Pool owners want the floor, walls and waterline cleaned without being there. Our customer, a large maker of pool equipment, sells cleaners through dealers and reopens our price every year. It needs a corded, tracked pool cleaning robot for private pools up to 10 m long. The robot takes up leaves, grit and small pebbles, climbs the walls, and changes course by itself.

Many owners are older. They lift the robot out full of water, empty it standing up, without tools, and store it on a shelf. Dealers must be able to change worn tracks at the counter.

The customer's poolside supply and floating cable stay as they are. The cable is 12.5 mm thick and ends in a two-pole screw plug, M16 x 1.5, 24 mm across and rated for a 300 N pull. A strain-relief collar, 26 mm across with a 15.6 mm neck, is moulded onto the cable a hand's breadth from the plug.

We mould plastics and assemble, with our own toolroom. Our suppliers cover sheet metal, castings, turned parts, extrusions, rubber, textiles, foam, springs, sintered parts, motors and electronics.

| Need | Target or limit |
|---|---|
| Volume | 40,000 a year |
| Price ex works, without supply and cable | 220 euros, falling 2% a year |
| Length x width x height | at most 500 x 460 x 330 mm |
| Dry mass | at most 8.5 kg |
| Supply | 29 V DC, 120 W |
| Protection | IP68, 5 m deep |
| Debris | 1 kg wet, at least 3 litres |
| Pebbles taken up | 6 mm |
| Travel | at least 10 m/min |
| Water through the filter, clean | at least 12 m³/h |
| Lift by handle or by cable, full | 170 N |
| Sheds its water | within 15 s |
| Life | 500 h over three seasons, in sun, 4 mg/l chlorine, 5 g/l salt |

---

**What the pool asks**

Four cases size the robot. On a wall it must carry its own weight in water by friction. At 5 m the water presses with 0.5 bar. A clogged filter can put the pump's head across the mesh, for which I take 0.1 bar. Lifted full, it pulls 170 N on the handle or the cable.

**A basket that comes out upward**

The usual stack puts the pump over the filter. My pump, with its motor and ducts, is 219 mm tall. Under a 330 mm limit that leaves about 60 mm for the basket, once the inlet has its height. Three litres would still fit in 200 x 250 mm, but the owner would have to turn the robot over or lift the pump off first.

So the pump stands ahead of the basket. The 155 mm sealed unit and the 134 mm basket rim share the length, and the basket lifts out under a rear-hinged lid. Water enters a slot in the floor, lifts a rubber flap, leaves its dirt in the basket and passes through four mesh walls into the hull. The hull is the pump's suction room, so no hose joins basket and pump.

**Steering with the pump's water**

One gearmotor per track would steer by speed difference. It would add a motor, a rotating seal, a bearing and a motor bridge. The price aim decides against it: one gearmotor drives both tracks, and the pump's jet steers.

A bell with one 110° window sits over the impeller. A submersible servo turns it 116° each way, to the top outlet or to either side. The servo needs only a static socket in the sealed cover, and pressure inside the round bell gives no moment about its axis.

A side duct has 39 x 23.5 mm of bore. At 10 m³/h the water leaves at 3 m/s and pushes with about 8 N, 85 mm ahead of the middle of the tracks' contact. That gives 0.7 N m. The coupled tracks resist a turn with about 0.6 N m (friction of 0.3 under 9.5 N, on average 0.21 m from the middle). A grippier floor resists more, and the push exceeds the sideways grip (0.3 x 9.5 N = 2.9 N), so the robot also drifts. Steering is to be tested.

**Holding on to the wall**

A foam float in the nose trims the robot to about 5 N in water, by estimate. Soft skirts surround the inlet. Those across the travel end 7 mm above the floor, so that 6 mm pebbles pass; those at the sides end at 1.5 mm. At 15 m³/h the water runs through these gaps at about 1 m/s, which lowers the pressure by 0.5 kPa under some 200 cm²: 10 N. The top jet adds about 7 N (4.2 kg/s at 1.8 m/s). Friction of 0.3 then only just carries the weight (0.3 x 17 N = 5.1 N) and not the few newtons of drag on top, so by this sum the climb fails. The need to climb is missed. It takes more foam fore and aft, so that the robot stays level, until the grip carries both with some in hand for a filling filter: about 0.4 litres more would bring the weight in water down to 1.5 N. How much, and where, is still to be worked out. That weight is the small difference between two forces of some 70 N, so a first robot has to be weighed in water, at both ends and on both sides, as the gearmotor weighs down the left. Then the climb must be tested.

For turns on the floor the controller slows the lighter robot's pump, or the side jet could tip it. Push and suction fall with the square of the speed, so at 1.5 N 55% of the speed keeps both in the same proportion to the weight as at 5 N.

The 72 mm impeller has 38 mm of pitch. At 2,800 rpm it would sweep 25 m³/h without slip, so 15 m³/h is a fair estimate. Its motor gives 0.22 N m, or 65 W.

**One gearmotor for tracks and brush**

A 12-tooth pinion drives a 38-tooth ring gear inside the left front wheel. A second pinion in that ring turns the front brush, and the brush's core carries the drive across to the right wheel. The brush so turns 3.2 times as fast as the wheels and scrubs, and it replaces a cross shaft.

At 90 rpm the wheels make 28.4 rpm, which is 0.195 m/s. The rated 1.5 N m becomes 4.75 N m at the wheels. With 0.5 N m allowed for brush drag, 45 N remains at the treads. The climb needs 5 N plus a few newtons of drag, so the tracks slip before the motor tires. The reserve is for grit.

A jam at 3 N m puts 200 N on a tooth, below 20 MPa at the root of 18 mm wide acetal teeth of module 2.5. The same load bends the 8 mm shaft at its step with about 80 MPa (213 N at 19 mm). A ball bearing sits just behind that step.

The tracks are closed loops of TPE without a tensioner. The drums are 1 mm larger in radius than the loop as moulded and stretch it by 6 mm.

**Keeping 5 m of water out**

Both motors and the board share one housing of PP-GF30. The cover's O-ring is radial: a 5 mm cord in a 3.8 mm gland. At 5 m the water presses the cover shut with about 850 N, so there the five snap clips do little. At the waterline and on land they alone resist handling, warm air inside and the pump's push on its ducts; that they are enough isn't shown, and their load has to be worked out for a hot unit.

The pump motor turns some 17 W into heat. It is therefore screwed to a stainless plate in the cover, washed by the pump's inflow. Both motors are brushed. Brushless ones would outlast 500 h, but they cost more and need more electronics.

**Lifting 170 N**

The handle stands at the front. The nearest of the four shell towers is 108 mm behind it, so two more screws tie the shell's nose to the tub's rim, 23 mm behind the handle. A collar on the cable snaps under a ribbed shelf of the deck and takes the pull before the plug does. The cover's 34 mm cable hole lets both plug and collar through.

Rubber flaps over a drain on each side are sucked shut in use and open when the robot is lifted.

**Mouldings at 40,000 a year**

At this volume nearly every piece is injection moulded. ASA goes where the sun reaches, and mostly cheaper PP inside. Gears, wheels and small snap parts are acetal.

The process shapes the brushes. Fins 310 mm long would lose 3.2 mm a side to 0.6° of draft, and they are 1.2 mm thick. Each brush is therefore 14 short rings on a core sawn from extruded PVC. Left and right share wheels, tracks and side panels.

The main bought parts are the motors, servo, bearing, seals, sockets and screws.

**Wires, assembly and service**

The board lies around the pump motor. Each lead has a plug of its own pitch, so none fits another's header, and the sockets' leads are looped, so that they can be plugged in before the cover closes.

The sealed unit is closed and leak-tested first, then lowered into the tub. Brushes, wheels, tracks and side panels follow. Then come the shell, cable, pump ducts, front cover, basket and lid. For a new track the dealer pulls off the side panel and removes one screw and an outer flange at each wheel, and a disc at the front one.

**Check**

- Size: met; 445 x 416 mm and about 290 mm high, over brush fins, treads and handle.
- Mass: met at 7.5 kg, to be confirmed on the scales.
- Supply: met; the motors draw 106 W, and the board holds the rail to 4 A, or 116 W.
- IP68 at 5 m: to be tested.
- Debris: 3.7 litres, met. The bail and its pins with 1 kg: to be tested.
- Emptying standing up, without tools: latch, bail and bottom door work by hand; to be tried with older owners.
- Pebbles: 6 mm ones pass, with 7 mm under the skirts; their lift into the basket is to be tested.
- Travel: met at rated speed, 11.7 m/min.
- Climbing the walls, and so cleaning the waterline: missed; the grip doesn't carry weight and drag together, and the model lacks the added foam.
- Flow: to be tested; estimated at 15 m³/h.
- Lift of 170 N: to be tested, by handle and by cable.
- Draining within 15 s: to be tested.
- Life, chlorine and salt: to be tested, above all the brushes of the motors and the acetal. The basket springs are 316 stainless, as 304 may pit in salt pools.
- Price: not costed; that has to be done, with the yearly fall of 2%, before release. The single gearmotor, brushed motors, PP inside and shared sides serve it.
- Volume: not shown. The processes suit it, but the brush rings alone come to 1.12 million a year (28 x 40,000); cavities and cycle times have to be worked out.

Weak spots that stay open:

- Steering has little in hand and, like the wall grip, fades as the filter fills. By the sums above it fails below about 9 m³/h at 5 N in water, or 5 m³/h at 1.5 N, so the controller must then speed the pump up again.
- The hull's joints have no gaskets and leak a little past the filter; how much has to be measured with the flow.
- The cable shelf gives a few millimetres under 170 N, and the plug then shares the load, which pulls on the sealed cover's clips. The shelf must be stiffer, or the cable below it slack.
- At 0.1 bar the upper edge of the basket's long wall sees about 21 MPa (1.5 N m on 70 mm³) and bows by several millimetres. The controller slows the pump before that; whether the pump motor's current shows the clogging in time is to be tested. If not, the basket's rim must be wider.

design.py (build123d, millimetres) builds the pieces and their assembly, and ends with product, the parts list, where each made piece names the folder of its shop programs. Its other words: bodies: what moves as one, the first standing still; joins: how the copies of a body hold; joints: a tree, each at 0 in the pose drawn; after: joints that move first; lifts_off: kept on by its weight, or free to be pulled out; flexible: thin and springy; stops: copies that meet at the end of a range; couples: gears, screws, belts and cables; rolls: how it runs on the floor; cables: drawn only; order: each copy with the way it comes from, and how far; show: about six seconds of the product at work; comes_out: pulls right out; along: threaded on before the wire is fixed; limbs: a latch, tab or flap that bends as part of its piece; yearly: how many are made in a year; spec: the ratings, loads, sizes and flows of such a product; drives: what moves each axis; tools: tool points with their payload. Part 1 of 3:

FILE: design.py
"""Corded, tracked pool cleaning robot. The front points to -x; the left side is -y."""
import functools
import math

from build123d import *


SIDES = (-1, 1)
wall = 2.5
draft = 1.0
fine_draft = 0.6
pilot, clearance, boss_d = 3.4, 4.6, 8.4  # for 4.2 thread-forming screws
small_pilot, small_clearance, small_boss_d = 2.3, 3.2, 6.0  # for 2.9 thread-forming screws
press, screw_d = 0.04, 4.2  # press: the interference of a pressed fit

# Tracks and their wheels
track_in, track_w = 173.0, 35.0
band, tread_h, treads = 3.0, 3.0, 46
cog_h, cog_in, cog_w = 5.5, 2.0, 19.5  # inner teeth, two to a tread, which run between the wheels' flanges
stretch = 1.0  # the drums are so much larger in radius than the track as moulded, which stretches it by 6 mm
front_r, rear_r = 64.6, 34.0  # to the middle of the band
front_cogs, rear_cogs = 38, 20
front_x, wheelbase = -149.0, 333.5
rear_x = front_x + wheelbase
front_z, rear_z = (r + band / 2 + tread_h for r in (front_r, rear_r))
wheel_in, wheel_w, rim_t = 172.0, 23.0, 2.5
axle_d, axle_flat, running = 18.0, 8.0, 0.4
disc_d, flange_peg_r, flange_peg_d, cap_floor = 42.0, 34.0, 5.0, 12.5

# Ring gear and pinions
module, pinion_teeth, ring_teeth, gear_shift, backlash = 2.5, 12, 38, 0.3, 0.4
pinion_in, pinion_w = 172.0, 18.0
gear_centres = module * (ring_teeth - pinion_teeth) / 2
drive_angle, roller_angle = 50.0, 250.3
drive_x, drive_z = front_x + gear_centres * math.cos(math.radians(drive_angle)), front_z + gear_centres * math.sin(math.radians(drive_angle))
roller_x, roller_z = front_x + gear_centres * math.cos(math.radians(roller_angle)), front_z + gear_centres * math.sin(math.radians(roller_angle))

# Rollers
roller_half, fins, fin_t, sleeves, slit = 155.0, 15, 1.2, 14, 1.0
brush_r = 42.0  # free, in TPE of 45 Shore A
# The robot is drawn unloaded, on the tips of these fins. Its weight bends them aside and sets it lower, on its tracks, from whose treads all heights count
sink = 3.0
core_d, core_wall, sleeve_t = 38.0, 2.0, 2.5
stem_af, stem_hex, plug_face, flood_w = 15.0, 12.0, 157.5, 5.0
bush_d, bush_af, bush_flange = 25.0, 23.0, 2.5

# Side panels
panel_gap, panel_depth = 1.0, 7.0
panel_pegs = [(86, -28), (78, 0), (86, 28), (262, -15), (274, 0), (262, 15)]  # along and across the line of the axles
peg_d, peg_h, socket_end, clip_hole, barb = 8.0, 14.0, 200.0, 8.6, 0.5

# Tub: rows of height, front, rear, half width, front and rear corner radius
tub_wall, floor_z, ledge_z = 3.0, 14.0, 80.0
tub_rows = [(floor_z, -171, 166, 146, 35, 52), (ledge_z, -172, 167, 147, 35, 52), (200, -174, 184, 148.5, 35, 68)]
floor_top = floor_z + tub_wall
cheek_in, cheek_out, collar_end = 158.0, 161.0, 169.0
front_hood, rear_hood, ledge_end, fork_r = 43.0, 44.0, 160.0, 27.0
rib_pitch, first_rib, rib_t = 7.0, -12.0, 2.4
intake_x, intake_l, intake_w, throat_top = 68.0, 150.0, 25.0, 52.0
drain_x, drain_l, drain_in, drain_top, plate_seat, plate_screws = 42.0, 84.0, 126.0, 72.0, 159.0, 54.0
drain_z, drain_pegs, flap_peg_z = 45.0, (-28, 0, 28), 63.0
skirt_dx, skirt_y, skirt_long, skirt_short = 38.0, 116.0, 224.0, 64.0
long_skirt_z, short_skirt_z = 7.0, 1.5  # the blades' edges over the pool's floor
towers, tower_z = [(x, s * y) for x, y in ((-13, 106), (151, 92)) for s in SIDES], 170.0
rim_x, rim_y, rim_head_z, rim_seat_z = -98.0, 155.5, 129.5, 134.5  # a screw each side holds the shell's nose, with handle and cable, to the tub's rim
spring_y, spring_d, spring_wire = 93.0, 13.0, 0.8

# Shell: rows of height, front, rear, half width, fullness
shell_rows = [(92, -206, 222, 169.5, 5.4), (120, -197, 216, 166, 5.4), (185, -175, 201, 154, 5.2), (250, -152, 180.5, 136.5, 5.0), (296, -136, 164, 122, 4.8)]
deck_z, deck_tilt = 246.0, 4.0
hem_x, hem_z, hem_front, hem_rear = -28.0, 115.5, 9.5, 15.0  # the lower edge's lowest point, and its slopes
apron_w, apron_z = 82.0, 100.0
tongue_w, tongue_z, tongue_sag, tongue_x = 62.0, 232.0, 4.0, 160.0
tongue_reach = (32.2, 27.4)  # from the hinge to the shell's edge under the tongue, in the middle and at its sides
hinge_x, hinge_z, stub_d, block_l, block_w, lid_swing, stop_t = 169.5, 253.5, 6.0, 10.0, 7.0, 100.0, 3.5
cover_screws, tab_end = [(-29, s * 110) for s in SIDES], -22.0
deck_front, nose_hook_y, nose_hook_w, nose_hook_l = -136.5, 14.0, 14.0, 4.5
anchor_at, anchor_neck, anchor_flange, anchor_l, shelf_end, shelf_rib_z = (-124.0, -48.0), 16.0, 26.0, 14.0, -108.0, 219.0
float_z, float_top, float_pegs, float_peg_d, float_peg_z = 151.0, 218.0, [(-114, s * 86) for s in SIDES], 10.0, 195.0

# Side outlets, in their own leaning plane
vent_y, vent_z, vent_lean = 150.0, 200.0, 15.0
vent_frame = [(-95, -33, 9), (-16, -7, 9), (-19, 27, 8), (-100, 20, 8)]
vent_mouth = [(-88, -24, 6), (-23, -2, 6), (-25, 22, 5), (-93, 16, 5)]
vent_throat = [(-86, -21, 5), (-46, -9, 5), (-47, 19, 4), (-91, 15, 4)]
cell, cell_wall, cell_depth = 13.5, 1.7, 5.0

# Lid and front cover: rows of height over the deck, front, rear, half width, fullness
dome_rows = [(-4, -146, 168, 136, 5.0), (0, -141, 164.5, 133, 5.0), (10, -127, 146, 121, 4.5), (20, -115, 104, 102, 3.7), (29, -104, 52, 79, 3.1), (35, -88, 8, 52, 2.6), (38, -54, -24, 14, 2.2)]
dome_taper = 0.025
seam_x, seam_bow, seam_gap, lid_gap = -62.0, 18.0, 0.5, 0.1
duct_gap, seat_gap = 0.3, 0.15  # between faces that keep the water to its way: those that slide past each other, and those that screws draw together
grille_x, grille_z, grille_tilt, grille_l, grille_w, grille_drop, grille_t = 151.0, 274.5, 23.0, 58.0, 84.0, 3.5, 4.0
latch_w, latch_x, latch_z, catch_z, latch_root = 18.0, -60.0, 264.0, 270.0, 252.0
latch_screws = [(-33, s * 10) for s in SIDES]
liner_z, liner_x, liner_w, liner_screws, liner_tower = 222.5, (1.0, 137.0), 113.0, [(x, s * 76) for x in (24, 100) for s in SIDES], 250.0
grommet_at, grommet_hole, grommet_lean, grommet_turn, grommet_l, cable_d = (-116.0, -52.0, 260.0), 34.0, 45.0, -25.0, 17.0, 12.5
grommet_slit = 1.6

# Handle: rows of across, up, width, thickness, in its own leaning plane
handle_x, handle_lean = -121.0, 28.0
handle_rows = [(108, -20, 39, 22), (104.5, 1, 40, 21), (100, 21, 40, 20), (87, 36, 38.5, 18), (66, 41, 35, 16), (44, 43, 32.5, 15.3), (22, 43.8, 31.4, 15), (0, 44, 31, 15)]
handle_screws = [(x, s * 104.5) for x in (-7, 7) for s in SIDES]
handle_vent_y, handle_vent_l, handle_vent_w = 40.0, 7.0, 3.6

# Sealed motor unit
pump_x, drum_r, drum_wall, drum_z, drum_top = -80.0, 74.0, 4.0, 90.0, 140.0
unit_wall, well_r, well_z, foot_y = 3.5, 34.0, 34.5, 27.0
cover_top = drum_top + unit_wall
shaft_d, shaft_flat, seal_d, seal_w = 8.0, 3.0, 22.0, 7.0  # for 8 x 22 x 7 seals
bearing_d, bearing_w, bearing_seat = 10.0, 6.0, 21.92  # for a 6900 bearing
drive_pin_d, drive_pin_l, drive_pin_z = 3.0, 20.0, 3.5
gearmotor_d, gearmotor_l, gearmotor_offset, gearmotor_bolts, gearmotor_face = 42.0, 84.0, 10.0, 16.0, 126.0
offset_angle = 57.0
gearmotor_x, gearmotor_z = drive_x + gearmotor_offset * math.cos(math.radians(offset_angle)), drive_z + gearmotor_offset * math.sin(math.radians(offset_angle))
tube_bore, tube_r, tube_end, cap_ears, snout_d, snout_end = 23.4, 26.2, 36.0, 32.0, 27.8, 170.0
pump_d, pump_l, pump_bolts = 54.0, 98.0, 18.0
plate_r, plate_rim, plate_t, plate_cord = 25.0, 31.5, 3.0, 2.0
clip_angles, clip_w, lug_z, cover_r = [50 + 72 * k for k in range(5)], 12.0, 130.5, 77.5
spigot_r, spigot_l, cover_cord, gland, gland_h = 69.85, 13.0, 5.0, 3.8, 6.5
dowel_angle, dowel_r, dowel_d, dowel_l = 158.0, 82.5, 5.0, 16.0
socket_r, socket_angles, socket_d, socket_flat, nut_af, nut_h = 53.0, (222.0, 138.0), 16.0, 7.3, 19.0, 4.0  # for the supply and for the servo
board_z, board_t, board_radii, board_angles = 101.0, 1.6, (31.0, 66.0), (-106.0, 152.0)
plugs_at = {"supply": (-33.0, 31.0), "drive": (-16.4, 45.0), "pump": (27.0, 30.0), "servo": (19.0, -39.0)}
plug_pitch = {"supply": 3.0, "drive": 2.5, "pump": 3.96, "servo": 2.0}  # Micro-Fit, XH, VH and PH: no plug fits another's header
board_screws = [(58 * math.cos(math.radians(a)), 58 * math.sin(math.radians(a))) for a in (-66, 45, 142)]

# Pump, ducts and steering valve
impeller_d, impeller_z, impeller_h, blades, guard_vanes = 72.0, 154.0, 27.0, 3, 20
shroud_z, duct_z, duct_top, duct_x, duct_end = 162.0, 188.5, 216.7, (-8.7, 34.7), 120.0
chamber_r, chamber_top, duct_wall = 44.6, 236.0, 2.2
chute_x, chute_end, chute_w, chute_top, mouth_lean = 48.0, 80.0, 40.0, 261.0, 11.0
shroud_legs, leg_z = [(x, s * y) for x, y in ((44, 49), (-20, 61)) for s in SIDES], 159.0
hook_y, hook_z, hook_w = 80.0, 202.5, 20.0
floor_rib, ear_d, ear_top, ear_spigot = 12.0, 13.0, 196.0, 9.0
valve_r, valve_wall, valve_window, valve_swing, valve_hub = 41.8, 2.0, 110.0, 116.0, 12.0
servo_l, servo_w, servo_h, servo_axis, servo_lug_z, servo_shaft_d, servo_shaft_l = 36.0, 15.0, 29.0, 8.0, 8.0, 6.0, 6.5

# Basket
basket_l, basket_w, basket_z, flange_z, basket_top = 118.0, 208.0, 40.0, 206.0, 220.5
window_z, window_h, long_window, short_window, barb_w = 128.0, 132.0, 176.0, 88.0, 12.0
bail_z, door_x, door_z, lug_y, catch_top, tab_top = 214.0, 130.0, 42.0, 94.0, 59.0, 70.0
pin_d, pin_grip, journal_d, journal_l = 4.0, 8.0, 5.2, 3.9
guide_x, guide_y, guide_z, channel_top, funnel_top, funnel_w = 50.0, 109.0, 46.0, 62.0, 76.0, 15.0
filter_rib, gasket_t, gasket_w = 7.0, 3.0, 7.0
mesh_t, flap_t, flap_hole = 0.5, 1.5, 4.0


def tan(degrees):
    return math.tan(math.radians(degrees))


def polar(r, degrees):
    return Vector(r * math.cos(math.radians(degrees)), r * math.sin(math.radians(degrees)))


def level(z, way=1):
    """A level plane that looks up, or down with its y turned round."""
    return Plane((0, 0, z), (1, 0, 0), (0, 0, way))


def left(y):
    """An upright plane so far out on the left side, looking outward: its x and y are the robot's x and z."""
    return Plane.XZ.offset(y)


def both(*shapes):
    """Features of the left side, with their twins on the right."""
    return [twin for shape in shapes for twin in (shape, shape.mirror(Plane.XZ))]


def cut(*shapes):
    add(list(shapes), mode=Mode.SUBTRACT)


def keep(shape):
    add(shape, mode=Mode.INTERSECT)


def rect(x0, x1, y0, y1, r=0):
    return [(x0, y0, r), (x1, y0, r), (x1, y1, r), (x0, y1, r)]


def centred(x, y, length, width, r=0):
    return rect(x - length / 2, x + length / 2, y - width / 2, y + width / 2, r)


def outline(corners, inset=0.0):
    """A closed outline through corners (x, y, radius), counter-clockwise, set in by inset."""
    points, bends = [Vector(c[0], c[1]) for c in corners], []
    for k, p in enumerate(points):
        a, b = (p - points[k - 1]).normalized(), (points[(k + 1) % len(points)] - p).normalized()
        turn = math.atan2(a.cross(b).Z, a.dot(b))
        middle = Vector(-a.Y - b.Y, a.X + b.X).normalized()
        p, r = p + middle * (inset / math.cos(turn / 2)), corners[k][2] if len(corners[k]) > 2 else 0
        r = r and max(r - math.copysign(1, turn) * inset, 0.3)
        reach = r * abs(math.tan(turn / 2))
        bends.append((p - a * reach, r and p + middle * math.copysign(r / math.cos(turn / 2) - r, turn), p + b * reach))
    edges = []
    for (start, crown, end), following in zip(bends, bends[1:] + bends[:1]):
        edges += [Edge.make_three_point_arc(start, crown, end)] if isinstance(crown, Vector) else []
        edges.append(Edge.make_line(end, following[0]))
    return Wire(edges)


def stack(*wires):
    """A ruled loft through outlines."""
    return Solid.make_loft(list(wires), ruled=True)


def slab(plane, corners, height, angle=draft, inset=0.0):
    """An extrusion from the plane that narrows by its draft angle (or widens, if that is negative)."""
    if not angle:
        return Solid.extrude(Face(plane * outline(corners, inset)), plane.z_dir * height)
    return stack(plane * outline(corners, inset), plane.offset(height) * outline(corners, inset + abs(height) * tan(angle)))


def peg(plane, at, d, height, angle=fine_draft):
    """A round boss or hole of diameter d at the plane, narrowing by its draft angle."""
    base = Plane(plane.from_local_coords((at[0], at[1], 0)), plane.x_dir, plane.z_dir * math.copysign(1, height))
    return Solid.make_cone(d / 2, d / 2 - abs(height) * tan(angle), abs(height), base) if angle else Solid.make_cylinder(d / 2, abs(height), base)


def turned(profile, plane=Plane.XY, at=(0, 0)):
    """A revolve of (radius, height) points about the plane's normal."""
    solid = Solid.revolve(Face(Wire.make_polygon([(r, 0, z) for r, z in profile])), 360, Axis.Z)
    return plane.location * Pos(at[0], at[1]) * solid


def pilot_hole(plane, at, depth, d=pilot):
    """A cored pilot for a thread-forming screw, with its lead-in."""
    way = math.copysign(1, depth)
    return turned([(0, -0.1 * way), (d / 2 + 0.5, -0.1 * way), (d / 2 + 0.05, 0.6 * way), (d / 2 + 0.05 - lean(abs(depth)), depth), (0, depth)], plane, at)


def flatted(d, flat, both_sides=False, inset=0.0):
    """A circle with a flat so far from its centre, on top or on top and below."""
    r, flat = d / 2 - inset, flat - inset
    x = math.sqrt(r * r - flat * flat)
    if both_sides:
        return Wire([Edge.make_line((x, flat), (-x, flat)), Edge.make_three_point_arc((-x, flat), (-r, 0), (-x, -flat)), Edge.make_line((-x, -flat), (x, -flat)), Edge.make_three_point_arc((x, -flat), (r, 0), (x, flat))])
    return Wire([Edge.make_line((x, flat), (-x, flat)), Edge.make_three_point_arc((-x, flat), (0, -r), (x, flat))])


def shaft_seat(depth):
    """A bore with two flats for a motor's shaft: it grips at its far end and opens toward its mouth."""
    grip = 6
    return stack(*[level(z) * flatted(shaft_d + 0.04, shaft_flat + 0.02, True, -lean(max(depth - grip - z, 0))) for z in (0, depth - grip, depth)])


def split_peg(d, length):
    """A peg that hangs from the origin, slit, with a barb so far down on each leg. The barbs are narrow, so that they pass the hole when the legs close."""
    r = d / 2 - 0.05
    shank = turned([(0, 0.5), (r, 0.5), (r, -length - 0.9), (r - 0.5, -length - 2.2), (0, -length - 2.2)])
    barbs = turned([(0, -length), (r + 0.45, -length), (r + 0.45, -length - 0.5), (r - 0.4, -length - 2.2), (0, -length - 2.2)]) & slab(level(1 - length), centred(0, 0, 2 * d, 0.6 * d), -4, 0)
    return shank + barbs - slab(left(5), rect(-0.6, 0.6, -length - 3, -1.5, 0.5), -10, 0)


def hexagon(across_flats, at=(0, 0), r=0):
    return [(at[0] + p.X, at[1] + p.Y, r) for p in (polar(across_flats / math.sqrt(3), 60 * k) for k in range(6))]


def oval(x0, x1, half_width, fullness, taper=0.0):
    """A full oval in plan, from x0 to x1; with taper it is narrower at the rear."""
    halves, steps = [], 24
    for side in (1, -1):
        points = []
        for k in range(steps + 1):
            way = polar(side, 180 * k / steps)
            u, v, _ = way / (abs(way.X) ** fullness + abs(way.Y) ** fullness) ** (1 / fullness)
            points.append(Vector((x0 + x1) / 2 + (x1 - x0) / 2 * u, half_width * v * (1 - taper * u)))
        ends = [Vector(0, way * side * half_width * math.pi / steps) for way in (1, -1)]
        halves.append(Edge.make_spline(points, ends, parameters=list(range(steps + 1)), scale=False))
    return Wire(halves)


def teardrop(big, small, length):
    """The outline round two circles, the big one at the origin and the small one along x."""
    angle = math.degrees(math.acos((big - small) / length))
    far = Vector(length, 0)
    a, b, c, d = polar(big, angle), polar(big, -angle), far + polar(small, -angle), far + polar(small, angle)
    return Wire([Edge.make_three_point_arc(a, (-big, 0), b), Edge.make_line(b, c), Edge.make_three_point_arc(c, (length + small, 0), d), Edge.make_line(d, a)])


def honeycomb(centre, inside, margin):
    """The cells of a honeycomb, each cut back to a convex outline of corners less a margin."""
    cells, fence = [], [Vector(c[0], c[1]) for c in inside]
    for column in range(-4, 5):
        for row in range(-4, 5):
            points = [Vector(x, y) for x, y, _ in hexagon(cell - cell_wall, (centre[0] + column * cell * math.sqrt(3) / 2, centre[1] + (row + column % 2 / 2) * cell))]
            for a, b in zip(fence, fence[1:] + fence[:1]):
                depth = [(b - a).normalized().cross(p - a).Z - margin for p in points]
                pairs = zip(points, points[1:] + points[:1], depth, depth[1:] + depth[:1])
                points = [r for p, q, u, v in pairs for r in [p] * (u > 0) + ([p + (q - p) * (u / (u - v))] if u * v < 0 else [])]
            points = [p for k, p in enumerate(points) if (p - points[k - 1]).length > 0.8]
            sides = list(zip(points, points[1:] + points[:1]))
            if len(points) > 2 and sum(p.cross(q).Z for p, q in sides) > 0.9 * sum((q - p).length for p, q in sides):
                cells.append([(p.X, p.Y) for p in points])
    return cells


deck = Plane((0, 0, deck_z), (1, 0, tan(deck_tilt)), (-tan(deck_tilt), 0, 1))
vent_plane = Plane((0, -vent_y, vent_z), (1, 0, 0), (0, -1, tan(vent_lean)))
grille_plane = Plane((grille_x, 0, grille_z), (1, 0, -tan(grille_tilt)), (tan(grille_tilt), 0, 1))
axle_line = -math.degrees(math.atan2(front_z - rear_z, wheelbase))
axle_span = math.hypot(wheelbase, front_z - rear_z)


def deck_at(x):
    return deck_z + x * tan(deck_tilt)


def hem_at(x):
    return hem_z + abs(x - hem_x) * tan(hem_rear if x > hem_x else hem_front)


def beyond(plane, way=1):
    """All that lies on one side of a plane."""
    return slab(plane, centred(0, 0, 900, 900), 400 * way, 0)


@functools.cache
def shell_body(inset=0.0):
    """The shell's outer body, or the body so far inside it."""
    d = inset * 1.04
    return Solid.make_loft([level(z) * oval(x0 + d, x1 - d, w - d, n) for z, x0, x1, w, n in shell_rows])


@functools.cache
def dome_body(inset=0.0):
    """The dome that lid and front cover share, or the body so far inside it."""
    wires = []
    for k, (h, x0, x1, w, n) in enumerate(dome_rows):
        below, above = dome_rows[max(k - 1, 0)], dome_rows[min(k + 1, len(dome_rows) - 1)]
        slope = math.atan2(above[0] - below[0], below[3] - above[3])
        d = inset * math.sin(slope)
        wires.append(deck.offset(h - inset * math.cos(slope)) * oval(x0 + d, x1 - d, w - d, n, dome_taper))
    return Solid.make_loft(wires)


def vent_wire(corners, depth, inset=0.0):
    """An outline of the left outlet, moved straight inward by depth."""
    return Pos(0, depth) * (vent_plane * outline(corners, inset))


def gear(teeth, inner, outer, thickness, inset=0.0):
    """Involute teeth of 20 degrees between two radii, so thick on the pitch circle; the first points along x."""
    pitch = module * teeth / 2
    base = pitch * math.cos(math.radians(20))
    roll = lambda r: math.tan(a := math.acos(min(base / r, 1))) - a
    half = lambda r: math.degrees(thickness / 2 / pitch + roll(pitch) - roll(r) - inset / r)
    radii, step, edges = [inner - inset, (max(inner, base) + outer) / 2 - inset - 0.6, outer - inset], 360 / teeth, []
    for k in range(teeth):
        rise, fall = ([polar(r, k * step + way * half(r + inset)) for r in radii] for way in (-1, 1))
        onward = polar(radii[0], (k + 1) * step - half(inner))
        edges += [Edge.make_three_point_arc(*rise), Edge.make_three_point_arc(rise[2], polar(radii[2], k * step), fall[2])]
        edges += [Edge.make_three_point_arc(*fall[::-1]), Edge.make_three_point_arc(fall[0], polar(radii[0], (k + 0.5) * step), onward)]
    return Wire(edges)


def ribbed(count, inner, outer, thickness, dip, inset=0.0):
    """A drum's outline with straight ribs and a dip between them; the first points along x."""
    step, edges = 360 / count, []
    root, tip = (math.degrees(math.asin((t / 2 - inset) / (r - inset))) for t, r in ((thickness, inner), (thickness - 0.6, outer)))
    for k in range(count):
        a, b, c, d = (polar(r - inset, k * step + angle) for r, angle in ((inner, -root), (outer, -tip), (outer, tip), (inner, root)))
        edges += [Edge.make_line(a, b), Edge.make_three_point_arc(b, polar(outer - inset, k * step), c), Edge.make_line(c, d)]
        edges.append(Edge.make_three_point_arc(d, polar(inner - dip - inset, (k + 0.5) * step), polar(inner - inset, (k + 1) * step - root)))
    return Wire(edges)


def around(shape, count, start=0.0):
    """A polar pattern about z."""
    return [Rot(0, 0, start + 360 * k / count) * shape for k in range(count)]


def lean(height):
    return height * tan(fine_draft)


# ---------------------------------------------------------------- Shell, handle, front cover and lid

handle_place = Pos(handle_x, 0, deck_at(handle_x)) * Rot(0, -handle_lean, 0)
handle_foot = Plane((0, 0, 0), (1, 0, -tan(handle_lean - deck_tilt)), (tan(handle_lean - deck_tilt), 0, 1))
handle_heads = [handle_place * Pos(x, y, -x * tan(handle_lean - deck_tilt) - 4.4) for x, y in handle_screws]
block_z, block_y = hinge_z - 5, tongue_w + block_w / 2


def hem(rise=0.0):
    """All that lies below the shell's lower edge, which is lowest near the middle and drops to an apron in front."""
    side_view = [(-260, 40), (260, 40), (260, hem_at(260) + rise), (hem_x, hem_z + rise, 60), (-260, hem_at(-260) + rise)]
    front_view = [(-apron_w, apron_z + rise, 20), (apron_w, apron_z + rise, 20), (apron_w + 50, apron_z + 70), (-apron_w - 50, apron_z + 70)]
    return slab(left(230), side_view, -460, 0) - slab(Plane.YZ.offset(-270), front_view, 120, 0)


def under_tongue(drop=0.0):
    """All that lies below the sagging edge of the lid's tongue."""
    edge = [(-90, 200), (90, 200), (90, tongue_z + tongue_sag - drop), (0, tongue_z - 2 * tongue_sag - drop, 420), (-90, tongue_z + tongue_sag - drop)]
    return slab(Plane.YZ.offset(140), edge, 130, 0)


def deck_opening():
    half = [(deck_front, -80, 8), (-96, -80, 6), (-96, -124, 8), (-38, -124, 5), (-38, -96, 5), (-4.2, -96, 4), (-4.2, -117, 4), (140, -117, 12), (140, -52, 6), (tongue_x + 2, -52)]
    return slab(level(225), half + [(x, -y, *r) for x, y, *r in half[::-1]], 40, -draft)


def tongue_sweep(more=0.0):
    """What the tongue's edge sweeps about the hinge; the shell's edge is bevelled to it, and so lies close."""
    middle, side = (r + more for r in tongue_reach)
    a, b, c, d = (Vector(x, s * (tongue_w + 1)) for x, s in ((0, -1), (side, -1), (side, 1), (0, 1)))
    section = Wire([Edge.make_line(a, b), Edge.make_three_point_arc(b, (middle, 0), c), Edge.make_line(c, d), Edge.make_line(d, a)])
    return Pos(hinge_x, 0, hinge_z) * Rot(0, -90, 0) * Solid.revolve(Face(section), 360, Axis.Y)


def tongue_notch():
    return slab(level(220), rect(tongue_x - 2, 260, -tongue_w + 0.3, tongue_w - 0.3), 50, -fine_draft) & tongue_sweep()


def anchor_shelf():
    """A ribbed corner of the deck that takes the cable's pull; the anchor snaps into its keyhole from the middle."""
    x, y = anchor_at
    clear, mouth, throat = anchor_flange / 2 + 1, y + 11, anchor_neck / 2 - 0.5
    plate = (slab(level(225), [(deck_front - 2, -82), (shelf_end, -82), (shelf_end, mouth, 4), (deck_front - 2, mouth)], 20, 0) & beyond(deck.offset(-wall))) - beyond(deck)
    along = [rect(-170, shelf_end - 0.5, y - clear - 2, y - clear), rect(-170, x - clear, y - 1, y + 1), rect(-170, deck_front - 1, y + 24, y + 26)]
    ribs = [slab(level(shelf_rib_z), plan, 22, -fine_draft) & beyond(deck.offset(-1), -1) & shell_body(1) for plan in (*along, rect(x + clear, shelf_end - 0.4, -92, mouth - 4))]
    keyhole = peg(level(230), anchor_at, anchor_neck, 12, 0) + slab(level(230), [(x - throat, y), (x + throat, y), (x + throat, y + 5), (x + throat + 3, mouth + 1), (x - throat - 3, mouth + 1), (x - throat, y + 5)], 12, 0)
    return [plate, *ribs], keyhole


def block_pockets():
    return both(slab(level(block_z), rect(hinge_x - block_l / 2 - 0.1, hinge_x + block_l / 2 + 0.1, -tongue_w - block_w - 0.2, -tongue_w + 2), 14, -fine_draft))


def vent_windows():
    return both(stack(vent_wire(vent_mouth, -10, -2.6), vent_wire(vent_mouth, 8, -2.4)))


def make_shell():
    under_deck = beyond(deck.offset(-1), -1)
    stop_rib = [(143, -tongue_w - 2.8), (hinge_x - 2, -tongue_w - 2.8), (hinge_x - 2, 1 - tongue_w), (tongue_x - 1, 1 - tongue_w), (tongue_x - 1, -tongue_w - 0.4), (143, -tongue_w - 0.4)]
    with BuildPart() as shell:
        add(shell_body() - beyond(deck))
        fillet(shell.faces().sort_by(Axis.Z)[-1].edges(), 2)
        cut(shell_body(wall) - beyond(deck.offset(-wall)), hem())
        # Screw towers, bosses for the front cover, seats for the handle's screws and the hinge blocks, ribbed pads that stop the lid, pegs for the float
        add([
            *[peg(level(tower_z - 3), at, 14, 100, -fine_draft) & under_deck for at in towers],
            *[peg(level(deck_at(at[0]) - 1), at, boss_d, -15) for at in cover_screws],
            *[peg(level(h.position.Z - 5), tuple(h.position), 10, 15, -draft) & under_deck & beyond(Plane(h)) for h in handle_heads],
            *both(slab(level(block_z - wall), rect(hinge_x - block_l / 2 - 2.2, hinge_x + 9, -tongue_w - block_w - 2.2, -tongue_w + 1), 14, -draft) & under_deck & shell_body(1)),
            *[peg(level(block_z - 1), (hinge_x, s * (block_y + 0.5)), 7.6, -7) for s in SIDES],
            *[turned([(3.2, 0), (float_peg_d / 2, 0), (float_peg_d / 2 + lean(50), 50), (3.2 - lean(50), 50)], level(float_peg_z), at) & under_deck for at in float_pegs],
            *both(slab(deck.offset(-1), rect(143, tongue_x + 3, -tongue_w - 1, -50), 1 - stop_t, 5), slab(level(block_z - wall), stop_rib, 14, -draft) & under_deck),
        ])
        cut(deck_opening(), tongue_notch(), *block_pockets(), *vent_windows())
        shelf, keyhole = anchor_shelf()
        add(shelf)
        # Bosses on the side walls take the two screws from the tub's rim
        add(both(slab(level(rim_seat_z), rect(rim_x - boss_d / 2, rim_x + boss_d / 2, -rim_y - 14, boss_d / 2 - rim_y, 4), 52, -fine_draft) & shell_body(1)))
        cut(
            keyhole,
            *both(pilot_hole(level(rim_seat_z), (rim_x, -rim_y), 26) & shell_body(wall + 0.3)),
            *[turned([(0, -4), (4.7, -4), (4.35, 0), (clearance / 2, 0), (clearance / 2, wall), (4.8, wall), (4.8 + lean(100), 102), (0, 102)], level(tower_z), at) for at in towers],
            *[pilot_hole(level(deck_at(at[0]) + 0.3), at, -17) for at in cover_screws],
            *[slab(level(h.position.Z - 3), centred(h.position.X - 1, h.position.Y, 7, clearance, 2.2), 12, -draft) for h in handle_heads],
            *[peg(level(block_z + 1), (hinge_x, s * (block_y + 0.5)), pin_d, -10, 0) for s in SIDES],
        )
    return shell.part


def make_float():
    """Closed-cell foam in the shell's nose, over the motors: it trims the robot level, to a weight of 4 to 5 N in water."""
    half = [(-104, -170), (-104, -70, 6), (-141, -70, 12)]
    with BuildPart() as foam:
        add(slab(level(float_z), [(-210, -170), *half, *[(x, -y, *r) for x, y, *r in half[::-1]], (-210, 170)], float_top - float_z, 1.5))
        keep(shell_body(wall + 1))
        cut(*[peg(level(float_peg_z), at, float_peg_d - 0.6, 40, -fine_draft) for at in float_pegs])
    return foam.part


def make_hinge_block():
    """It is slipped over a stub of the lid and snapped into the deck."""
    top = deck_at(hinge_x) - hinge_z
    with BuildPart() as block:
        add([slab(Plane.XY, rect(-block_l / 2, block_l / 2, block_z - hinge_z, top, 1), way * (block_w / 2 - 0.5 * way)) for way in SIDES])
        add(Pos(0, block_z - hinge_z) * Rot(-90, 0, 0) * split_peg(pin_d, 8.1))
        cut(peg(level(-5), (0, 0), stub_d + 0.3, 10, 0))
    return block.part


@functools.cache
def handle_body(side, inset=0.0, past=0.0):
    """The outer (1) or inner (-1) half of the handle's arch; with inset and past, the room in it."""
    rows = [(-y, *rest) for y, *rest in handle_rows] + handle_rows[-2::-1]
    wires = []
    for k, (y, z, width, thick) in enumerate(rows):
        before, after = rows[max(k - 1, 0)], rows[min(k + 1, len(rows) - 1)]
        out = Vector(0, before[1] - after[1], after[0] - before[0]).normalized() * side
        a, b, foot = width / 2 - inset, thick / 2 - inset, Vector(0, y, z)
        # An arc of an ellipse, which still widens where it crosses the seam
        edge = polar(1, 16)
        start = math.degrees(math.asin(edge.Y - past / b * (1 - edge.Y)))
        arc = [polar(1, start + (180 - 2 * start) * n / 8) for n in range(9)]
        points = [foot + Vector(a * p.X / edge.X, 0, 0) + out * (b * (p.Y - edge.Y) / (1 - edge.Y)) for p in arc]
        wires.append(Wire([Edge.make_spline(points, parameters=list(range(9))), Edge.make_line(points[-1], points[0])]))
    return Solid.make_loft(wires)


def under_arch():
    """All that lies inside the seam between the handle's two halves."""
    points = [Vector(-60, -y, z) for y, z, *_ in handle_rows] + [Vector(-60, y, z) for y, z, *_ in handle_rows[-2::-1]]
    a, b, down = points[0], points[-1], Vector(0, 0, -40)
    return Solid.extrude(Face(Wire([Edge.make_spline(points), Edge.make_line(b, b + down), Edge.make_line(b + down, a + down), Edge.make_line(a + down, a)])), (120, 0, 0))


def make_handle_top():
    with BuildPart() as top:
        add(handle_body(1, 0, 1.2))
        cut(handle_body(1, wall, 3.0))
        cut(under_arch(), beyond(handle_foot, -1))
        # Two slots let the air out of the hollow
        cut(*both(slab(level(handle_rows[-1][1]), centred(0, handle_vent_y, handle_vent_l, handle_vent_w, 1.6), 12, -draft)))
    return top.part


def make_handle_base():
    """The handle's underside with both feet; it is welded into the top. The ridge that melts is left out"""
    with BuildPart() as base:
        add(handle_body(-1, 0, 1.2))
        cut(handle_body(-1, wall, 3.0))
        keep(under_arch() & beyond(handle_foot))
        add(both(slab(level(-10), [(-12.5, -109.4, 4.5), (12.5, -109.4, 4.5), (12.5, -96, 2), (-12.5, -96, 2)], 25) & slab(handle_foot, centred(0, 0, 60, 240), wall, 0)))
        feet = [level(-x * tan(handle_lean - deck_tilt)) for x, _ in handle_screws]
        add([peg(foot.offset(-3), at, boss_d + 0.2, 14) & beyond(handle_foot.offset(1)) for foot, at in zip(feet, handle_screws)])
        cut(*[pilot_hole(foot.offset(-2), at, 15) for foot, at in zip(feet, handle_screws)])
    return base.part


def seam(gap):
    """All that lies ahead of the seam between front cover and lid, which bows to the rear."""
    x = seam_x + gap
    return slab(level(225), [(-200, -150), (x, -150), (x + seam_bow, -65, 140), (x + seam_bow, 65, 140), (x, 150), (-200, 150)], 90, draft, -0.3)


def cover_room(inset):
    """What lies inside the front cover's dome and the grommet's turret, less a bulkhead at each end of the seam and the walls round the handle."""
    bulkheads = both(slab(level(226), rect(-100, 0, -150, -99), 80, -draft) - seam(-inset - 0.6))
    return (dome_body(inset) + peg(level(grommet_at[2] - inset), grommet_at, grommet_hole + 9 - 2 * inset, -32, -8)) - bulkheads - handle_notches(inset) - grommet_dish(inset)


def handle_notches(inset):
    return both(slab(level(220), rect(-170, handle_x + 22, -116.5, -86, 8), 60, -draft, -inset))


def grommet_dish(inset):
    return peg(level(grommet_at[2] - inset), grommet_at, grommet_hole + 7 + inset, 25, -35)


def nose_notches():
    """The cover's rim is notched over each hook."""
    return both(slab(deck.offset(-wall - seat_gap), rect(-150, deck_front + 0.2, nose_hook_y - nose_hook_w / 2 - 0.2, nose_hook_y + nose_hook_w / 2 + 0.2), 12, -deck_tilt - draft))


def make_front_cover():
    grommet_plane = level(grommet_at[2])
    with BuildPart() as cover:
        add(dome_body() & beyond(deck))
        add(peg(grommet_plane, grommet_at, grommet_hole + 9, -30, -8) & beyond(deck))
        keep(seam(-seam_gap / 2))
        cut(cover_room(wall), grommet_dish(0), peg(grommet_plane.offset(1), grommet_at, grommet_hole, -5, 0))
        # Each bulkhead carries a screw tab, which the lid hides
        add(both(slab(deck, [(-56.8, -117), (tab_end, -117, 6), (tab_end, -103, 6), (-53.8, -103)], wall, 0)))
        add([peg(level(deck_at(at[0]) + 1), at, 9.5, 2, 0) for at in cover_screws])
        cut(*[peg(level(deck_at(at[0]) - 1), at, clearance, 5, 0) for at in cover_screws])
        # Two hooks hold the nose under the deck
        leg = slab(deck.offset(6), rect(deck_front - 1, deck_front + 4.2, nose_hook_y - nose_hook_w / 2 - 3.4, nose_hook_y + nose_hook_w / 2 + 3.4), -6 - 2 * wall - seat_gap, deck_tilt + draft)
        foot = slab(deck.offset(-wall - seat_gap), rect(deck_front - nose_hook_l, deck_front + 2, nose_hook_y - nose_hook_w / 2, nose_hook_y + nose_hook_w / 2, 1), -wall, deck_tilt + draft)
        add(both(leg & (dome_body(1) + beyond(deck, -1)) & beyond(Plane.YZ.offset(deck_front + 0.5)), foot))
        cut(*nose_notches())
        # Notch and catch for the latch; notches round the handle's legs
        add(slab(level(catch_z), rect(latch_x - 4, latch_x - 1, -latch_w - 3, latch_w + 3), 20, -draft) & dome_body(1))
        cut(slab(level(catch_z - 1), rect(latch_x - 1.5, 0, -latch_w - 0.7, latch_w + 0.7), 25, -draft), *handle_notches(0))
    return cover.part


grommet_bore = cable_d + grommet_slit / math.pi


def make_grommet():
    """It is slit, and is opened and put round the cable. It is drawn free: the hole in the front cover closes the slit, and the ribbed sleeve on the cable."""
    sleeve = Plane((0, 0, 0), (1, 0, -tan(grommet_lean)), (tan(grommet_lean), 0, 1))
    r = (grommet_hole + grommet_slit / math.pi) / 2
    ribs = [point for z in (grommet_l - 13, grommet_l - 7) for point in ((11.6, z), (10.6, z + 0.6), (10.6, z + 1.8), (11.6, z + 2.4))]
    with BuildPart() as grommet:
        add(turned([(0, -wall - 2), (r + 0.3, -wall - 2), (r + 1.1, -wall), (r, -wall), (r, 0), (r + 2.8, 0), (r + 2.3, wall), (0, wall)]))
        add(turned([(0, -15), (11.6, -15), *ribs, (11.6, grommet_l - 1.2), (10.4, grommet_l), (0, grommet_l)], sleeve) & beyond(level(1)))
        cut(peg(sleeve.offset(-25), (0, 0), grommet_bore, 60, 0), slab(sleeve.offset(-25), rect(-grommet_slit / 2, grommet_slit / 2, 0, 30), 60, 0))
    return grommet.part


grille_rim = [(-grille_l / 2, -grille_w / 2, 10), (grille_l / 2 - 3, -grille_w / 2, 10), (grille_l / 2 + 1, 0, 150), (grille_l / 2 - 3, grille_w / 2, 10), (-grille_l / 2, grille_w / 2, 10)]


def grille_wire(drop, inset, shift=0.0):
    """The rim of the top outlet, moved straight down by drop and set in."""
    return Pos(shift, 0, -drop) * (grille_plane * outline(grille_rim, inset))


def lid_room(inset):
    """What lies inside the lid's dome, outlet frame and tongue."""
    frame_room = stack(grille_wire(34, inset - 13.6, -8), grille_wire(grille_drop + 1.5, inset - 1.2, -0.6), grille_wire(grille_drop + inset - wall, inset + 1.06))
    tongue_room = slab(level(215), rect(tongue_x - 12, 200, -tongue_w + inset + 1.3, tongue_w - inset - 1.3), 50, fine_draft) - beyond(deck.offset(1 - inset))
    return [dome_body(inset) & beyond(deck.offset(-0.2)), (frame_room + tongue_room) & shell_body(inset)]


def make_lid():
    with BuildPart() as lid:
        tongue = slab(level(220), rect(tongue_x + 2, 200, -tongue_w + 0.4, tongue_w - 0.4), 50, fine_draft) - beyond(deck.offset(1)) - under_tongue()
        # The tongue's cheeks meet the deck from below when the lid is open
        tongue -= beyond(deck.offset(-stop_t)).rotate(Axis((hinge_x, 0, hinge_z), (0, 1, 0)), -lid_swing) & beyond(level(hinge_z - 5), -1)
        frame = stack(grille_wire(30, -12, -7), grille_wire(2.4, -0.7), grille_wire(1.2, -0.1), grille_wire(0.35, 0.8), grille_wire(0, 2)) & beyond(deck.offset(0.6))
        add([dome_body() & beyond(deck.offset(lid_gap)), (tongue + frame) & shell_body()])
        cut(*lid_room(wall))
        cut(seam(seam_gap / 2), stack(grille_wire(-1, 4.4), grille_wire(grille_drop + 1, 6)))
        # Hinge stubs, and bosses for liner and latch
        bosses = [(at, liner_tower, boss_d, pilot) for at in liner_screws] + [(at, latch_z, small_boss_d, small_pilot) for at in latch_screws]
        add([*both(peg(left(tongue_w - 2), (hinge_x, hinge_z), stub_d, block_w + 1, 0)), *[peg(level(z), at, d - 0.4, 35, -fine_draft) & dome_body(1) for at, z, d, _ in bosses]])
        cut(*[pilot_hole(level(z), at, 35, hole) & dome_body(wall + 0.3) for at, z, _, hole in bosses])
    return lid.part


def make_top_grille():
    """It lies between the lip of the lid's frame and the liner."""
    seat = wall + 1.25
    with BuildPart() as grille:
        add(stack(grille_wire(grille_drop + grille_t, seat), grille_wire(grille_drop, seat + 0.06)))
        keep(shell_body(wall + 0.4))
        cut(*[stack(Pos(0, 0, -grille_drop - grille_t - 1) * (grille_plane * outline(corners, 0.1)), Pos(0, 0, 1 - grille_drop) * (grille_plane * outline(corners))) for corners in honeycomb((0, 0), grille_rim, 7)])
    return grille.part


liner_plan = [(liner_x[0], -liner_w, 8), (liner_x[1], -liner_w, 12), (liner_x[1], -47, 3), (172, -47, 6), (172, 47, 6), (liner_x[1], 47, 3), (liner_x[1], liner_w, 12), (liner_x[0], liner_w, 8)]


liner_front = Plane((liner_x[0], 0, liner_z), (0, 1, 0), (1, 0, tan(mouth_lean)))


def liner_body(rise=0.0, inset=0.0):
    """The liner's tray. Its front wall leans the way that it moves when the lid opens, so that it can lie close to the chute."""
    height = 70
    top = [(x - height * (tan(mouth_lean) - tan(draft)) * (x == liner_x[0]), y, r) for x, y, r in liner_plan]
    return stack(level(liner_z) * outline(liner_plan, inset), level(liner_z + height) * outline(top, inset - height * tan(draft))) & beyond(level(liner_z + rise))


def over_grille(drop=0.0):
    return beyond(Plane(grille_plane.origin - Vector(0, 0, grille_drop + grille_t + drop), z_dir=grille_plane.z_dir))


def under_lid(drop=0.0):
    """All that lies below the liner's rim, which follows the dome, the tongue and the rear edge of the grille."""
    under_grille = slab(level(250), rect(tongue_x + 4, 180, -34, 34), 15, 10, drop)
    return dome_body(wall + seat_gap + drop) + (beyond(deck.offset(-2 - drop), -1) + under_grille - over_grille(drop))


def liner_mouth():
    return slab(Plane.YZ.offset(liner_x[0] + 4), rect(-chute_w + 3, chute_w - 3, liner_z + wall + 0.5, chute_top - 3, 3), -16, -draft)


def liner_drains():
    """Both ends of each side trough are open from the floor up, so that it floods and drains."""
    return both(*[slab(level(liner_z + wall), rect(x0, x1, -100, -54), 66, -draft) for x0, x1 in ((liner_x[0] - 22, liner_x[0] + 6), (liner_x[1] - 6, liner_x[1] + 8))])


def make_lid_liner():
    """It closes the basket's top and leads the pump's jet to the top outlet."""
    with BuildPart() as liner:
        add(liner_body())
        cut(liner_body(wall, duct_wall))
        add(both(slab(level(liner_z + 1), rect(liner_x[0] - 15, liner_x[1] + 1.5, -47, -44.2), 66, fine_draft) & beyond(liner_front.offset(0.5))))
        keep(under_lid())
        add([*[peg(level(liner_z + 1), at, 14.6, liner_tower - liner_z - 1) for at in liner_screws], *both(slab(level(liner_z + 1), centred(grille_x - 16, -35, 12, 3.2), 60, fine_draft) - over_grille())])
        cut(liner_mouth(), *liner_drains(), *[turned([(0, -1), (5, -1), (4.6, liner_tower - liner_z - wall), (clearance / 2, liner_tower - liner_z - wall), (clearance / 2, 40), (0, 40)], level(liner_z), at) for at in liner_screws])
    return liner.part


gasket_plan = centred(0, 0, basket_l - wall + gasket_w, basket_w - wall + gasket_w, 7)
gasket_hole = centred(0, 0, basket_l - wall - gasket_w, basket_w - wall - gasket_w, 2)


def make_basket_gasket():
    """Soft closed-cell sponge, stuck under the liner. The basket's rim sinks 1 mm into it, and it holds the basket down on the intake's throat."""
    with BuildPart() as gasket:
        with BuildSketch():
            add(Face(outline(gasket_plan), [outline(gasket_hole)]))
        extrude(amount=gasket_t)
    return gasket.part


def make_lid_latch():
    """A spring leg that hooks under the front cover; the thumb pad draws it back, and its tail closes the slot behind it."""
    x, top, end = latch_x, 281.0, latch_screws[0][0] + 4.5
    tail = top - 3.1
    profile = [(x - 1, latch_root, 2.5), (x + 21, latch_root, 2.5), (x + 21, latch_z - 2), (end, latch_z - 2), (end, latch_z), (x + 19, latch_z, 1.5), (x + 19, latch_root + 2, 1), (x + 0.5, latch_root + 2, 1),
               (x + 0.5, top - 2), (x + 9.2, top - 1.6), (x + 9.2, tail - 1.6, 1), (x + 17.5, tail - 1.6), (x + 17.5, tail), (x + 11, tail), (x + 11, top + 0.4, 1), (x - 1, top, 1),
               (x - 1, catch_z - 0.2), (x - 2.6, catch_z - 0.2), (x - 2.6, catch_z - 1), (x - 1, catch_z - 5)]
    with BuildPart() as latch:
        add([slab(left(0), profile, way * latch_w, fine_draft, -0.1) for way in SIDES])
        cut(*[peg(level(latch_z + 1), at, small_clearance, -4, 0) for at in latch_screws])
    return latch.part


vent_end = rect(pump_x + duct_x[0] + duct_wall, pump_x + duct_x[1] - duct_wall, duct_z + wall, duct_top - duct_wall, 3)  # the bore of the duct's arm
neck_end = duct_end + duct_gap


def neck_bore():
    """The outlet's neck is hollow from the duct to the honeycomb."""
    return slab(left(duct_end), vent_end, 30) - beyond(Plane(Pos(0, 7.5 + cell_depth) * vent_plane.location))


@functools.cache
def make_left_outlet():
    """Its collar finds the window and its frame is welded to the shell; the ridge that melts is left out"""
    with BuildPart() as outlet:
        add(stack(vent_wire(vent_frame, 5, -2.5), vent_wire(vent_frame, -5, 3.5)) - shell_body())
        collar = -2.3
        add(stack(vent_wire(vent_mouth, -10, collar - 0.2), vent_wire(vent_mouth, 4.5, collar - 0.04), vent_wire(vent_throat, 11, -2.2), left(neck_end) * outline(vent_end, -2)))
        keep(shell_body(-2.2))
        cut(stack(vent_wire(vent_mouth, -6, -2.8), vent_wire(vent_mouth, 1), vent_wire(vent_throat, 7.5)))
        # The cells run on into the neck, whose end covers that of the duct all round; the low ones at its edge are blind
        neck = stack(vent_wire(vent_throat, 5, -0.4), vent_wire(vent_throat, 10, -0.1), left(duct_end) * outline(vent_end, 0.4))
        for corners in honeycomb((-72.5, 1), vent_throat, 0.7):
            heights = [y for _, y in corners]
            depth = 34 if max(heights) - min(heights) > 4 else cell_depth
            cut(stack(vent_wire(corners, 6), vent_wire(corners, 6 + depth, lean(depth))) & neck)
        cut(neck_bore())
    return outlet.part


def make_right_outlet():
    with BuildPart() as outlet:
        add(make_left_outlet().mirror(Plane.XZ))
    return outlet.part


# ---------------------------------------------------------------- Chassis

def tub_row(z):
    a, b = tub_rows[:2] if z < ledge_z else tub_rows[1:]
    return [u + (v - u) * (z - a[0]) / (b[0] - a[0]) for u, v in zip(a, b)]


def tub_body(inset=0.0):
    rows = [tub_row(floor_z + inset), tub_rows[1], tub_row(tub_rows[2][0] + inset)]
    return stack(*[level(z) * outline([(x0, -w, r0), (x1, -w, r1), (x1, w, r1), (x0, w, r0)], inset) for z, x0, x1, w, r0, r1 in rows])


def arch(x, z, r):
    """The side view of a roller's hood, open below."""
    a, b, drop = Vector(x, z) + polar(r, 2), Vector(x, z) + polar(r, 178), z + 60
    c, d = b + Vector(-drop * tan(2), -drop), a + Vector(drop * tan(2), -drop)
    return Wire([Edge.make_three_point_arc(a, (x, z + r), b), Edge.make_line(b, c), Edge.make_line(c, d), Edge.make_line(d, a)])


hoods = [(roller_x, roller_z, front_hood), (rear_x, rear_z, rear_hood)]


def hood_bodies(more):
    return [Solid.extrude(Face(left(200) * arch(x, z, r + more)), (0, 400, 0)) for x, z, r in hoods]


def between_cheeks():
    return slab(level(-70), centred(0, 0, 640, 2 * (cheek_in + lean(150))), 170, fine_draft)


def under_rim(rise):
    """All that lies below the tub's rim, which follows the shell's lower edge."""
    side_view = lambda up: [(-260, -80), (260, -80), (260, hem_at(260) + up), (hem_x, hem_z + up, 60), (-260, hem_at(-260) + up)]
    return stack(*[left(y) * outline(side_view(rise + (abs(y) - 150) * tan(1))) for y in (230, 0, -230)])

def tub_ribs():
    """Upright ribs that grow toward the rim; each points the way its slide is drawn."""
    on_side = [lambda x1, w, r, x=first_rib + rib_pitch * k: (Vector(x, -w), Vector(0, -1), 0) for k in range(19)]
    on_corner = [lambda x1, w, r, a=7.5 * (k + 0.5): (Vector(x1 - r, r - w) + polar(r, a - 90), Vector(0, -1) if a < 45 else Vector(1, 0), min(a, 90 - a)) for k in range(12)]
    on_rear = [lambda x1, w, r, k=k: (Vector(x1, (r - w) * (k + 0.5) / 13), Vector(1, 0), 0) for k in range(13)]
    ribs = []
    for place in on_side + on_corner + on_rear:
        at = lambda z: place(*[tub_row(z)[k] for k in (2, 3, 5)])
        foot, top = at(ledge_z)[0].X, hem_at(at(165)[0].X)
        start, wires = ledge_z + (-1 if 100 < foot < ledge_end - 4 else 1.5), []
        for z, height in ((start, 2.0), ((start + top) / 2, 2.1), (top - 8, 3.2), (top + 9, 5.4)):
            root, way, slant = at(z)
            across, reach = Vector(-way.Y, way.X), 1 / math.cos(math.radians(slant))
            corners = [root + way * (d * reach) + across * t for d, t in ((-1.4, -rib_t / 2), (height, 0.3 - rib_t / 2), (height, rib_t / 2 - 0.3), (-1.4, rib_t / 2))]
            wires.append(level(z) * Wire.make_polygon(corners))
        ribs.append(Solid.make_loft(wires))
    return both(*ribs)


def along_axles(u, v):
    """A point of the side view, given along and across the line of the axles."""
    p = Vector(front_x, front_z) + polar(u, axle_line) + polar(v, axle_line + 90)
    return p.X, p.Y


fork = [(101, floor_z + 0.6), (rear_x + fork_r, floor_z + 0.6, 9), (rear_x + fork_r, 60, 8), (ledge_end + 8, ledge_z - 0.7, 10), (101, ledge_z - 0.7)]
drain = rect(drain_x - drain_l / 2, drain_x + drain_l / 2, floor_top, drain_top, 2)
skirt_pegs = {skirt_long: [-96, -48, 0, 48, 96], skirt_short: [-20, 20]}
skirt_places = [(skirt_long, Pos(intake_x + s * skirt_dx, 0, floor_z) * Rot(0, 0, -s * 90)) for s in SIDES] + [(skirt_short, Pos(intake_x, s * skirt_y, floor_z) * Rot(0, 0, 90 - s * 90)) for s in SIDES]


def bush_seat(x, z, inset=0.0):
    return stack(*[Pos(x, 0, z) * (left(y) * flatted(bush_d, bush_af / 2, True, inset + lean(collar_end - y))) for y in (collar_end + 1, cheek_in - 2)])


def tub_side_holes():
    """What the side slides pierce: the snout's collar on the left alone, and the drain's windows on both sides."""
    return [peg(left(141), (drive_x, drive_z), snout_d - 0.1, 30, -fine_draft), *both(*[slab(left(drain_in + 1), centred(drain_x + 19 * k - 28.5, 39, 15, 28, 2), -5.5) for k in range(4)])]


def tub_arms():
    """The left cheek with its collars and the left fork with its ribs."""
    with BuildPart(mode=Mode.PRIVATE) as arms:
        add([slab(left(100), rect(100, ledge_end, floor_z + 0.2, ledge_z), cheek_out - 100, fine_draft), slab(left(cheek_in - 1), fork, collar_end - cheek_in + 1, fine_draft)])
        hood = stack(left(99) * arch(rear_x, rear_z, rear_hood + 3.5), left(171) * arch(rear_x, rear_z, rear_hood + 2.7))
        cut(slab(left(170), rect(90, 170, floor_top + 0.3, ledge_z - 3.2), -70, fine_draft) - hood)
        cut(slab(left(170), fork, cheek_out - 170, draft, 2.7) & stack(left(171) * arch(rear_x, rear_z, rear_hood + 0.2), left(159) * arch(rear_x, rear_z, rear_hood)))
        add([slab(left(cheek_out - 1), rect(rear_x - 15.3, rear_x + fork_r - 1.5, rear_z - 14.3, rear_z + 14.3, 12), collar_end - cheek_out + 1),
             *[slab(left(cheek_out - 1).shift_origin((rear_x, 1 - cheek_out, rear_z)).rotated((0, -a, 0)), rect(14, rear_hood + 1, -1.1, 1.1), collar_end - cheek_out + 1) for a in (140, 165, 195)]])
        # The fork's slot has a low bump on each jaw, which keeps the bush until the track is on
        jaw = bush_af / 2
        slot = [(rear_x, rear_z - jaw), (rear_x + 5.4, rear_z - jaw), (rear_x + 6.4, rear_z - jaw + 0.6), (rear_x + 12, rear_z - jaw - 0.2), (rear_x + 30, rear_z - jaw - 0.2)]
        cut(bush_seat(rear_x, rear_z), slab(left(collar_end + 1), slot + [(x, 2 * rear_z - z) for x, z in slot[::-1]], -14, fine_draft, -lean(1)))
        cheek = stack(left(113) * arch(roller_x, roller_z, front_hood + 3.4), left(cheek_out) * arch(roller_x, roller_z, front_hood + 2.8))
        add([cheek & slab(left(111), [(-150, floor_z + 0.2), (-100, floor_z + 0.2), (-100, 95), (-177, 95), (-182, 24, 14)], 60, fine_draft),
             peg(left(cheek_out - 1), (roller_x, roller_z), bush_d + 5.6, collar_end - cheek_out + 1), peg(left(cheek_out - 1), (front_x, front_z), axle_d + 6.4, wheel_in - cheek_out + 0.5)])
        cut(bush_seat(roller_x, roller_z), Solid.extrude(Face(Pos(front_x, 0, front_z) * (left(cheek_in - 2) * flatted(axle_d, axle_flat))), (0, -20, 0)))
    return arms.part


def tub_room(inset):
    """The inside of the tub, less the hoods and the drain boxes."""
    box = slab(level(floor_z - 1), rect(drain[0][0] - inset - 0.6, drain[1][0] + inset + 0.6, -160, inset + 0.4 - drain_in, 3), drain_top + inset - floor_z + 1, fine_draft)
    return tub_body(inset) - hood_bodies(inset) - both(box)


def make_tub():
    sockets = [along_axles(*at) for at in panel_pegs]
    post = spring_d / 2 - spring_wire + 0.2  # the end coil is sprung over it
    channel = [(-4.4, 3.5), (-4.4, -5), (-1.7, -5), (-1.7, 0.1), (1.7, 0.1), (1.7, -5), (4.4, -5), (4.4, 3.5)]
    jaw = [(2.5, floor_top - 1), (funnel_w / 2 + 2.8, floor_top - 1), (funnel_w / 2 + 2, funnel_top), (funnel_w / 2, funnel_top), (1.95, channel_top - 0.2)]
    wing = slab(left(10), jaw, -20, 0) & slab(level(floor_top - 1), rect(-20, 20, -5.1, -2), funnel_top, fine_draft)
    plate_bosses = [(drain_x + s * plate_screws, drain_z) for s in SIDES]
    with BuildPart() as tub:
        add(tub_body())
        # The snout's collar on the left; cheeks, forks, panel sockets and drain frames on both sides
        add(peg(left(138), (drive_x, drive_z), snout_d + 5.8, collar_end - 138))
        add(both(*tub_arms().solids(), *[peg(left(140), at, peg_d + 5, socket_end - 140) for at in sockets],
                 slab(left(140), drain, plate_seat - 140, fine_draft, -2.8), *[peg(left(140), at, boss_d + 0.4, plate_seat - 140) for at in plate_bosses]))
        cut(tub_room(tub_wall))
        # Intake throat, towers, spring posts, rails for the motor unit's feet, and channels for the basket with wings that funnel its ribs in
        add([slab(level(floor_top - 1), centred(intake_x, 0, intake_w + 5.8, intake_l + 5.8, 4), throat_top - floor_top + 1, fine_draft),
             *[turned([(0, floor_top - 1), (9.4, floor_top - 1), (7.9, tower_z - 15), (boss_d / 2, tower_z - 15), (boss_d / 2 - 0.2, tower_z), (0, tower_z)], at=at) for at in towers],
             *[turned([(3.4, -1), (post, -1), (post, 2), (post - 0.8, 8), (3.6, 8)], level(floor_top), (intake_x, s * spring_y)) for s in SIDES],
             *[slab(level(floor_top - 1), centred(pump_x + s * 5.6, 0, 2, 2 * foot_y + 12), 4) for s in SIDES],
             *both(*[slab(level(floor_top - 1), [(intake_x + s * guide_x + x, guide_y + y) for x, y in channel], channel_top + 1 - floor_top, fine_draft, -0.3) for s in SIDES]),
             *both(*[Pos(intake_x + s * guide_x, guide_y) * twin for s in SIDES for twin in (wing, wing.mirror(Plane.YZ))])])
        cut(*[hood & between_cheeks() for hood in hood_bodies(0)], slab(level(floor_z - 1), centred(intake_x, 0, intake_w + 1, intake_l + 1, 2), 42, fine_draft),
            *[peg(level(floor_z - 1), at, 13.6, tower_z - floor_z - 17) for at in towers], *[pilot_hole(level(tower_z), at, -14.5) for at in towers], *tub_side_holes(),
            *both(slab(left(plate_seat + 1), drain, drain_in - plate_seat - 1, fine_draft), *[pilot_hole(left(plate_seat), at, -11.5) for at in plate_bosses],
                  *[turned([(0, 1), (peg_d / 2 + 0.5, 1), (peg_d / 2 + 0.5, 0), (peg_d / 2, -0.6), (peg_d / 2 - lean(51), -51.5), (0, -51.5)], left(socket_end), at) for at in sockets]))
        add(both(*[peg(left(drain_in - 1), (drain_x + dx, flap_peg_z), 4.1, 6) for dx in drain_pegs]))
        cut(*both(*[slab(level(floor_z - 1), centred(drain_x + 11 * k, -136, 7.5, 14, 1), 5, 0) for k in range(-3, 4)], peg(level(floor_z - 1), (pump_x, -foot_y), clearance, 5, 0)),
            *[peg(Plane(place).offset(-1), (u, 0), 4, 5, 0) for length, place in skirt_places for u in skirt_pegs[length]])
        # The shell's screws draw its taper down on the rim's flange
        add([(shell_body(wall + seat_gap) & (under_rim(7) - under_rim(3.5))) - tub_body(1.5), *tub_ribs()])
        keep(under_rim(6) + tub_body(6))
        # Level pads under and on the flange, for the two screws into the shell's nose
        add(both(slab(left(146), rect(rim_x - 4.5, rim_x + 4.5, rim_head_z, rim_head_z + 2.6), rim_y + 4 - 146, fine_draft, -lean(5)), peg(level(rim_head_z + 2), (rim_x, -rim_y), 7.8, rim_seat_z - rim_head_z - 2)))
        cut(*both(peg(level(rim_head_z - 1), (rim_x, -rim_y), clearance, 7, -fine_draft)))
    return tub.part


clip_at = ((drain_x - front_x) / math.cos(math.radians(axle_line)), 0)


def make_side_plate():
    """It covers a drain, holds its flap on the pegs and takes the side panel's clip."""
    low, high, half = floor_z + 0.5 - drain_z, drain_top + 2.5 - drain_z, drain_l / 2 + 2.5
    half_outline = [(half, low, 3), (half, -11, 3), (plate_screws + 6.5, -5, 4), (plate_screws + 6.5, 5, 4), (half, 11, 3), (half, high, 3)]
    with BuildPart() as plate:
        add(slab(Plane.XY, half_outline + [(-x, *rest) for x, *rest in half_outline[::-1]], wall))
        reach = drain_in + flap_t - plate_seat
        add([peg(level(1), (dx, flap_peg_z - drain_z), 8.6, reach - 1) for dx in drain_pegs])
        cut(*[peg(level(reach), (dx, flap_peg_z - drain_z), 5, -reach) for dx in drain_pegs], *[peg(level(-1), (s * plate_screws, 0), clearance, 5, 0) for s in SIDES],
            peg(level(-1), (0, along_axles(*clip_at)[1] - drain_z), clip_hole, 5, 0))
    return plate.part


def cut_sheet(plan, holes, thickness):
    with BuildPart() as sheet:
        with BuildSketch():
            add(Face(outline(plan)))
            for at in holes:
                with Locations(at):
                    Circle(flap_hole / 2, mode=Mode.SUBTRACT)
        extrude(amount=thickness)
    return sheet.part


drain_flap_plan, drain_flap_holes = centred(0, -17, drain_l - 4, 48, 3), [(dx, 0) for dx in drain_pegs]


def make_drain_flap():
    """Suction holds it shut; it lets the water out when the robot is lifted."""
    return cut_sheet(drain_flap_plan, drain_flap_holes, flap_t)
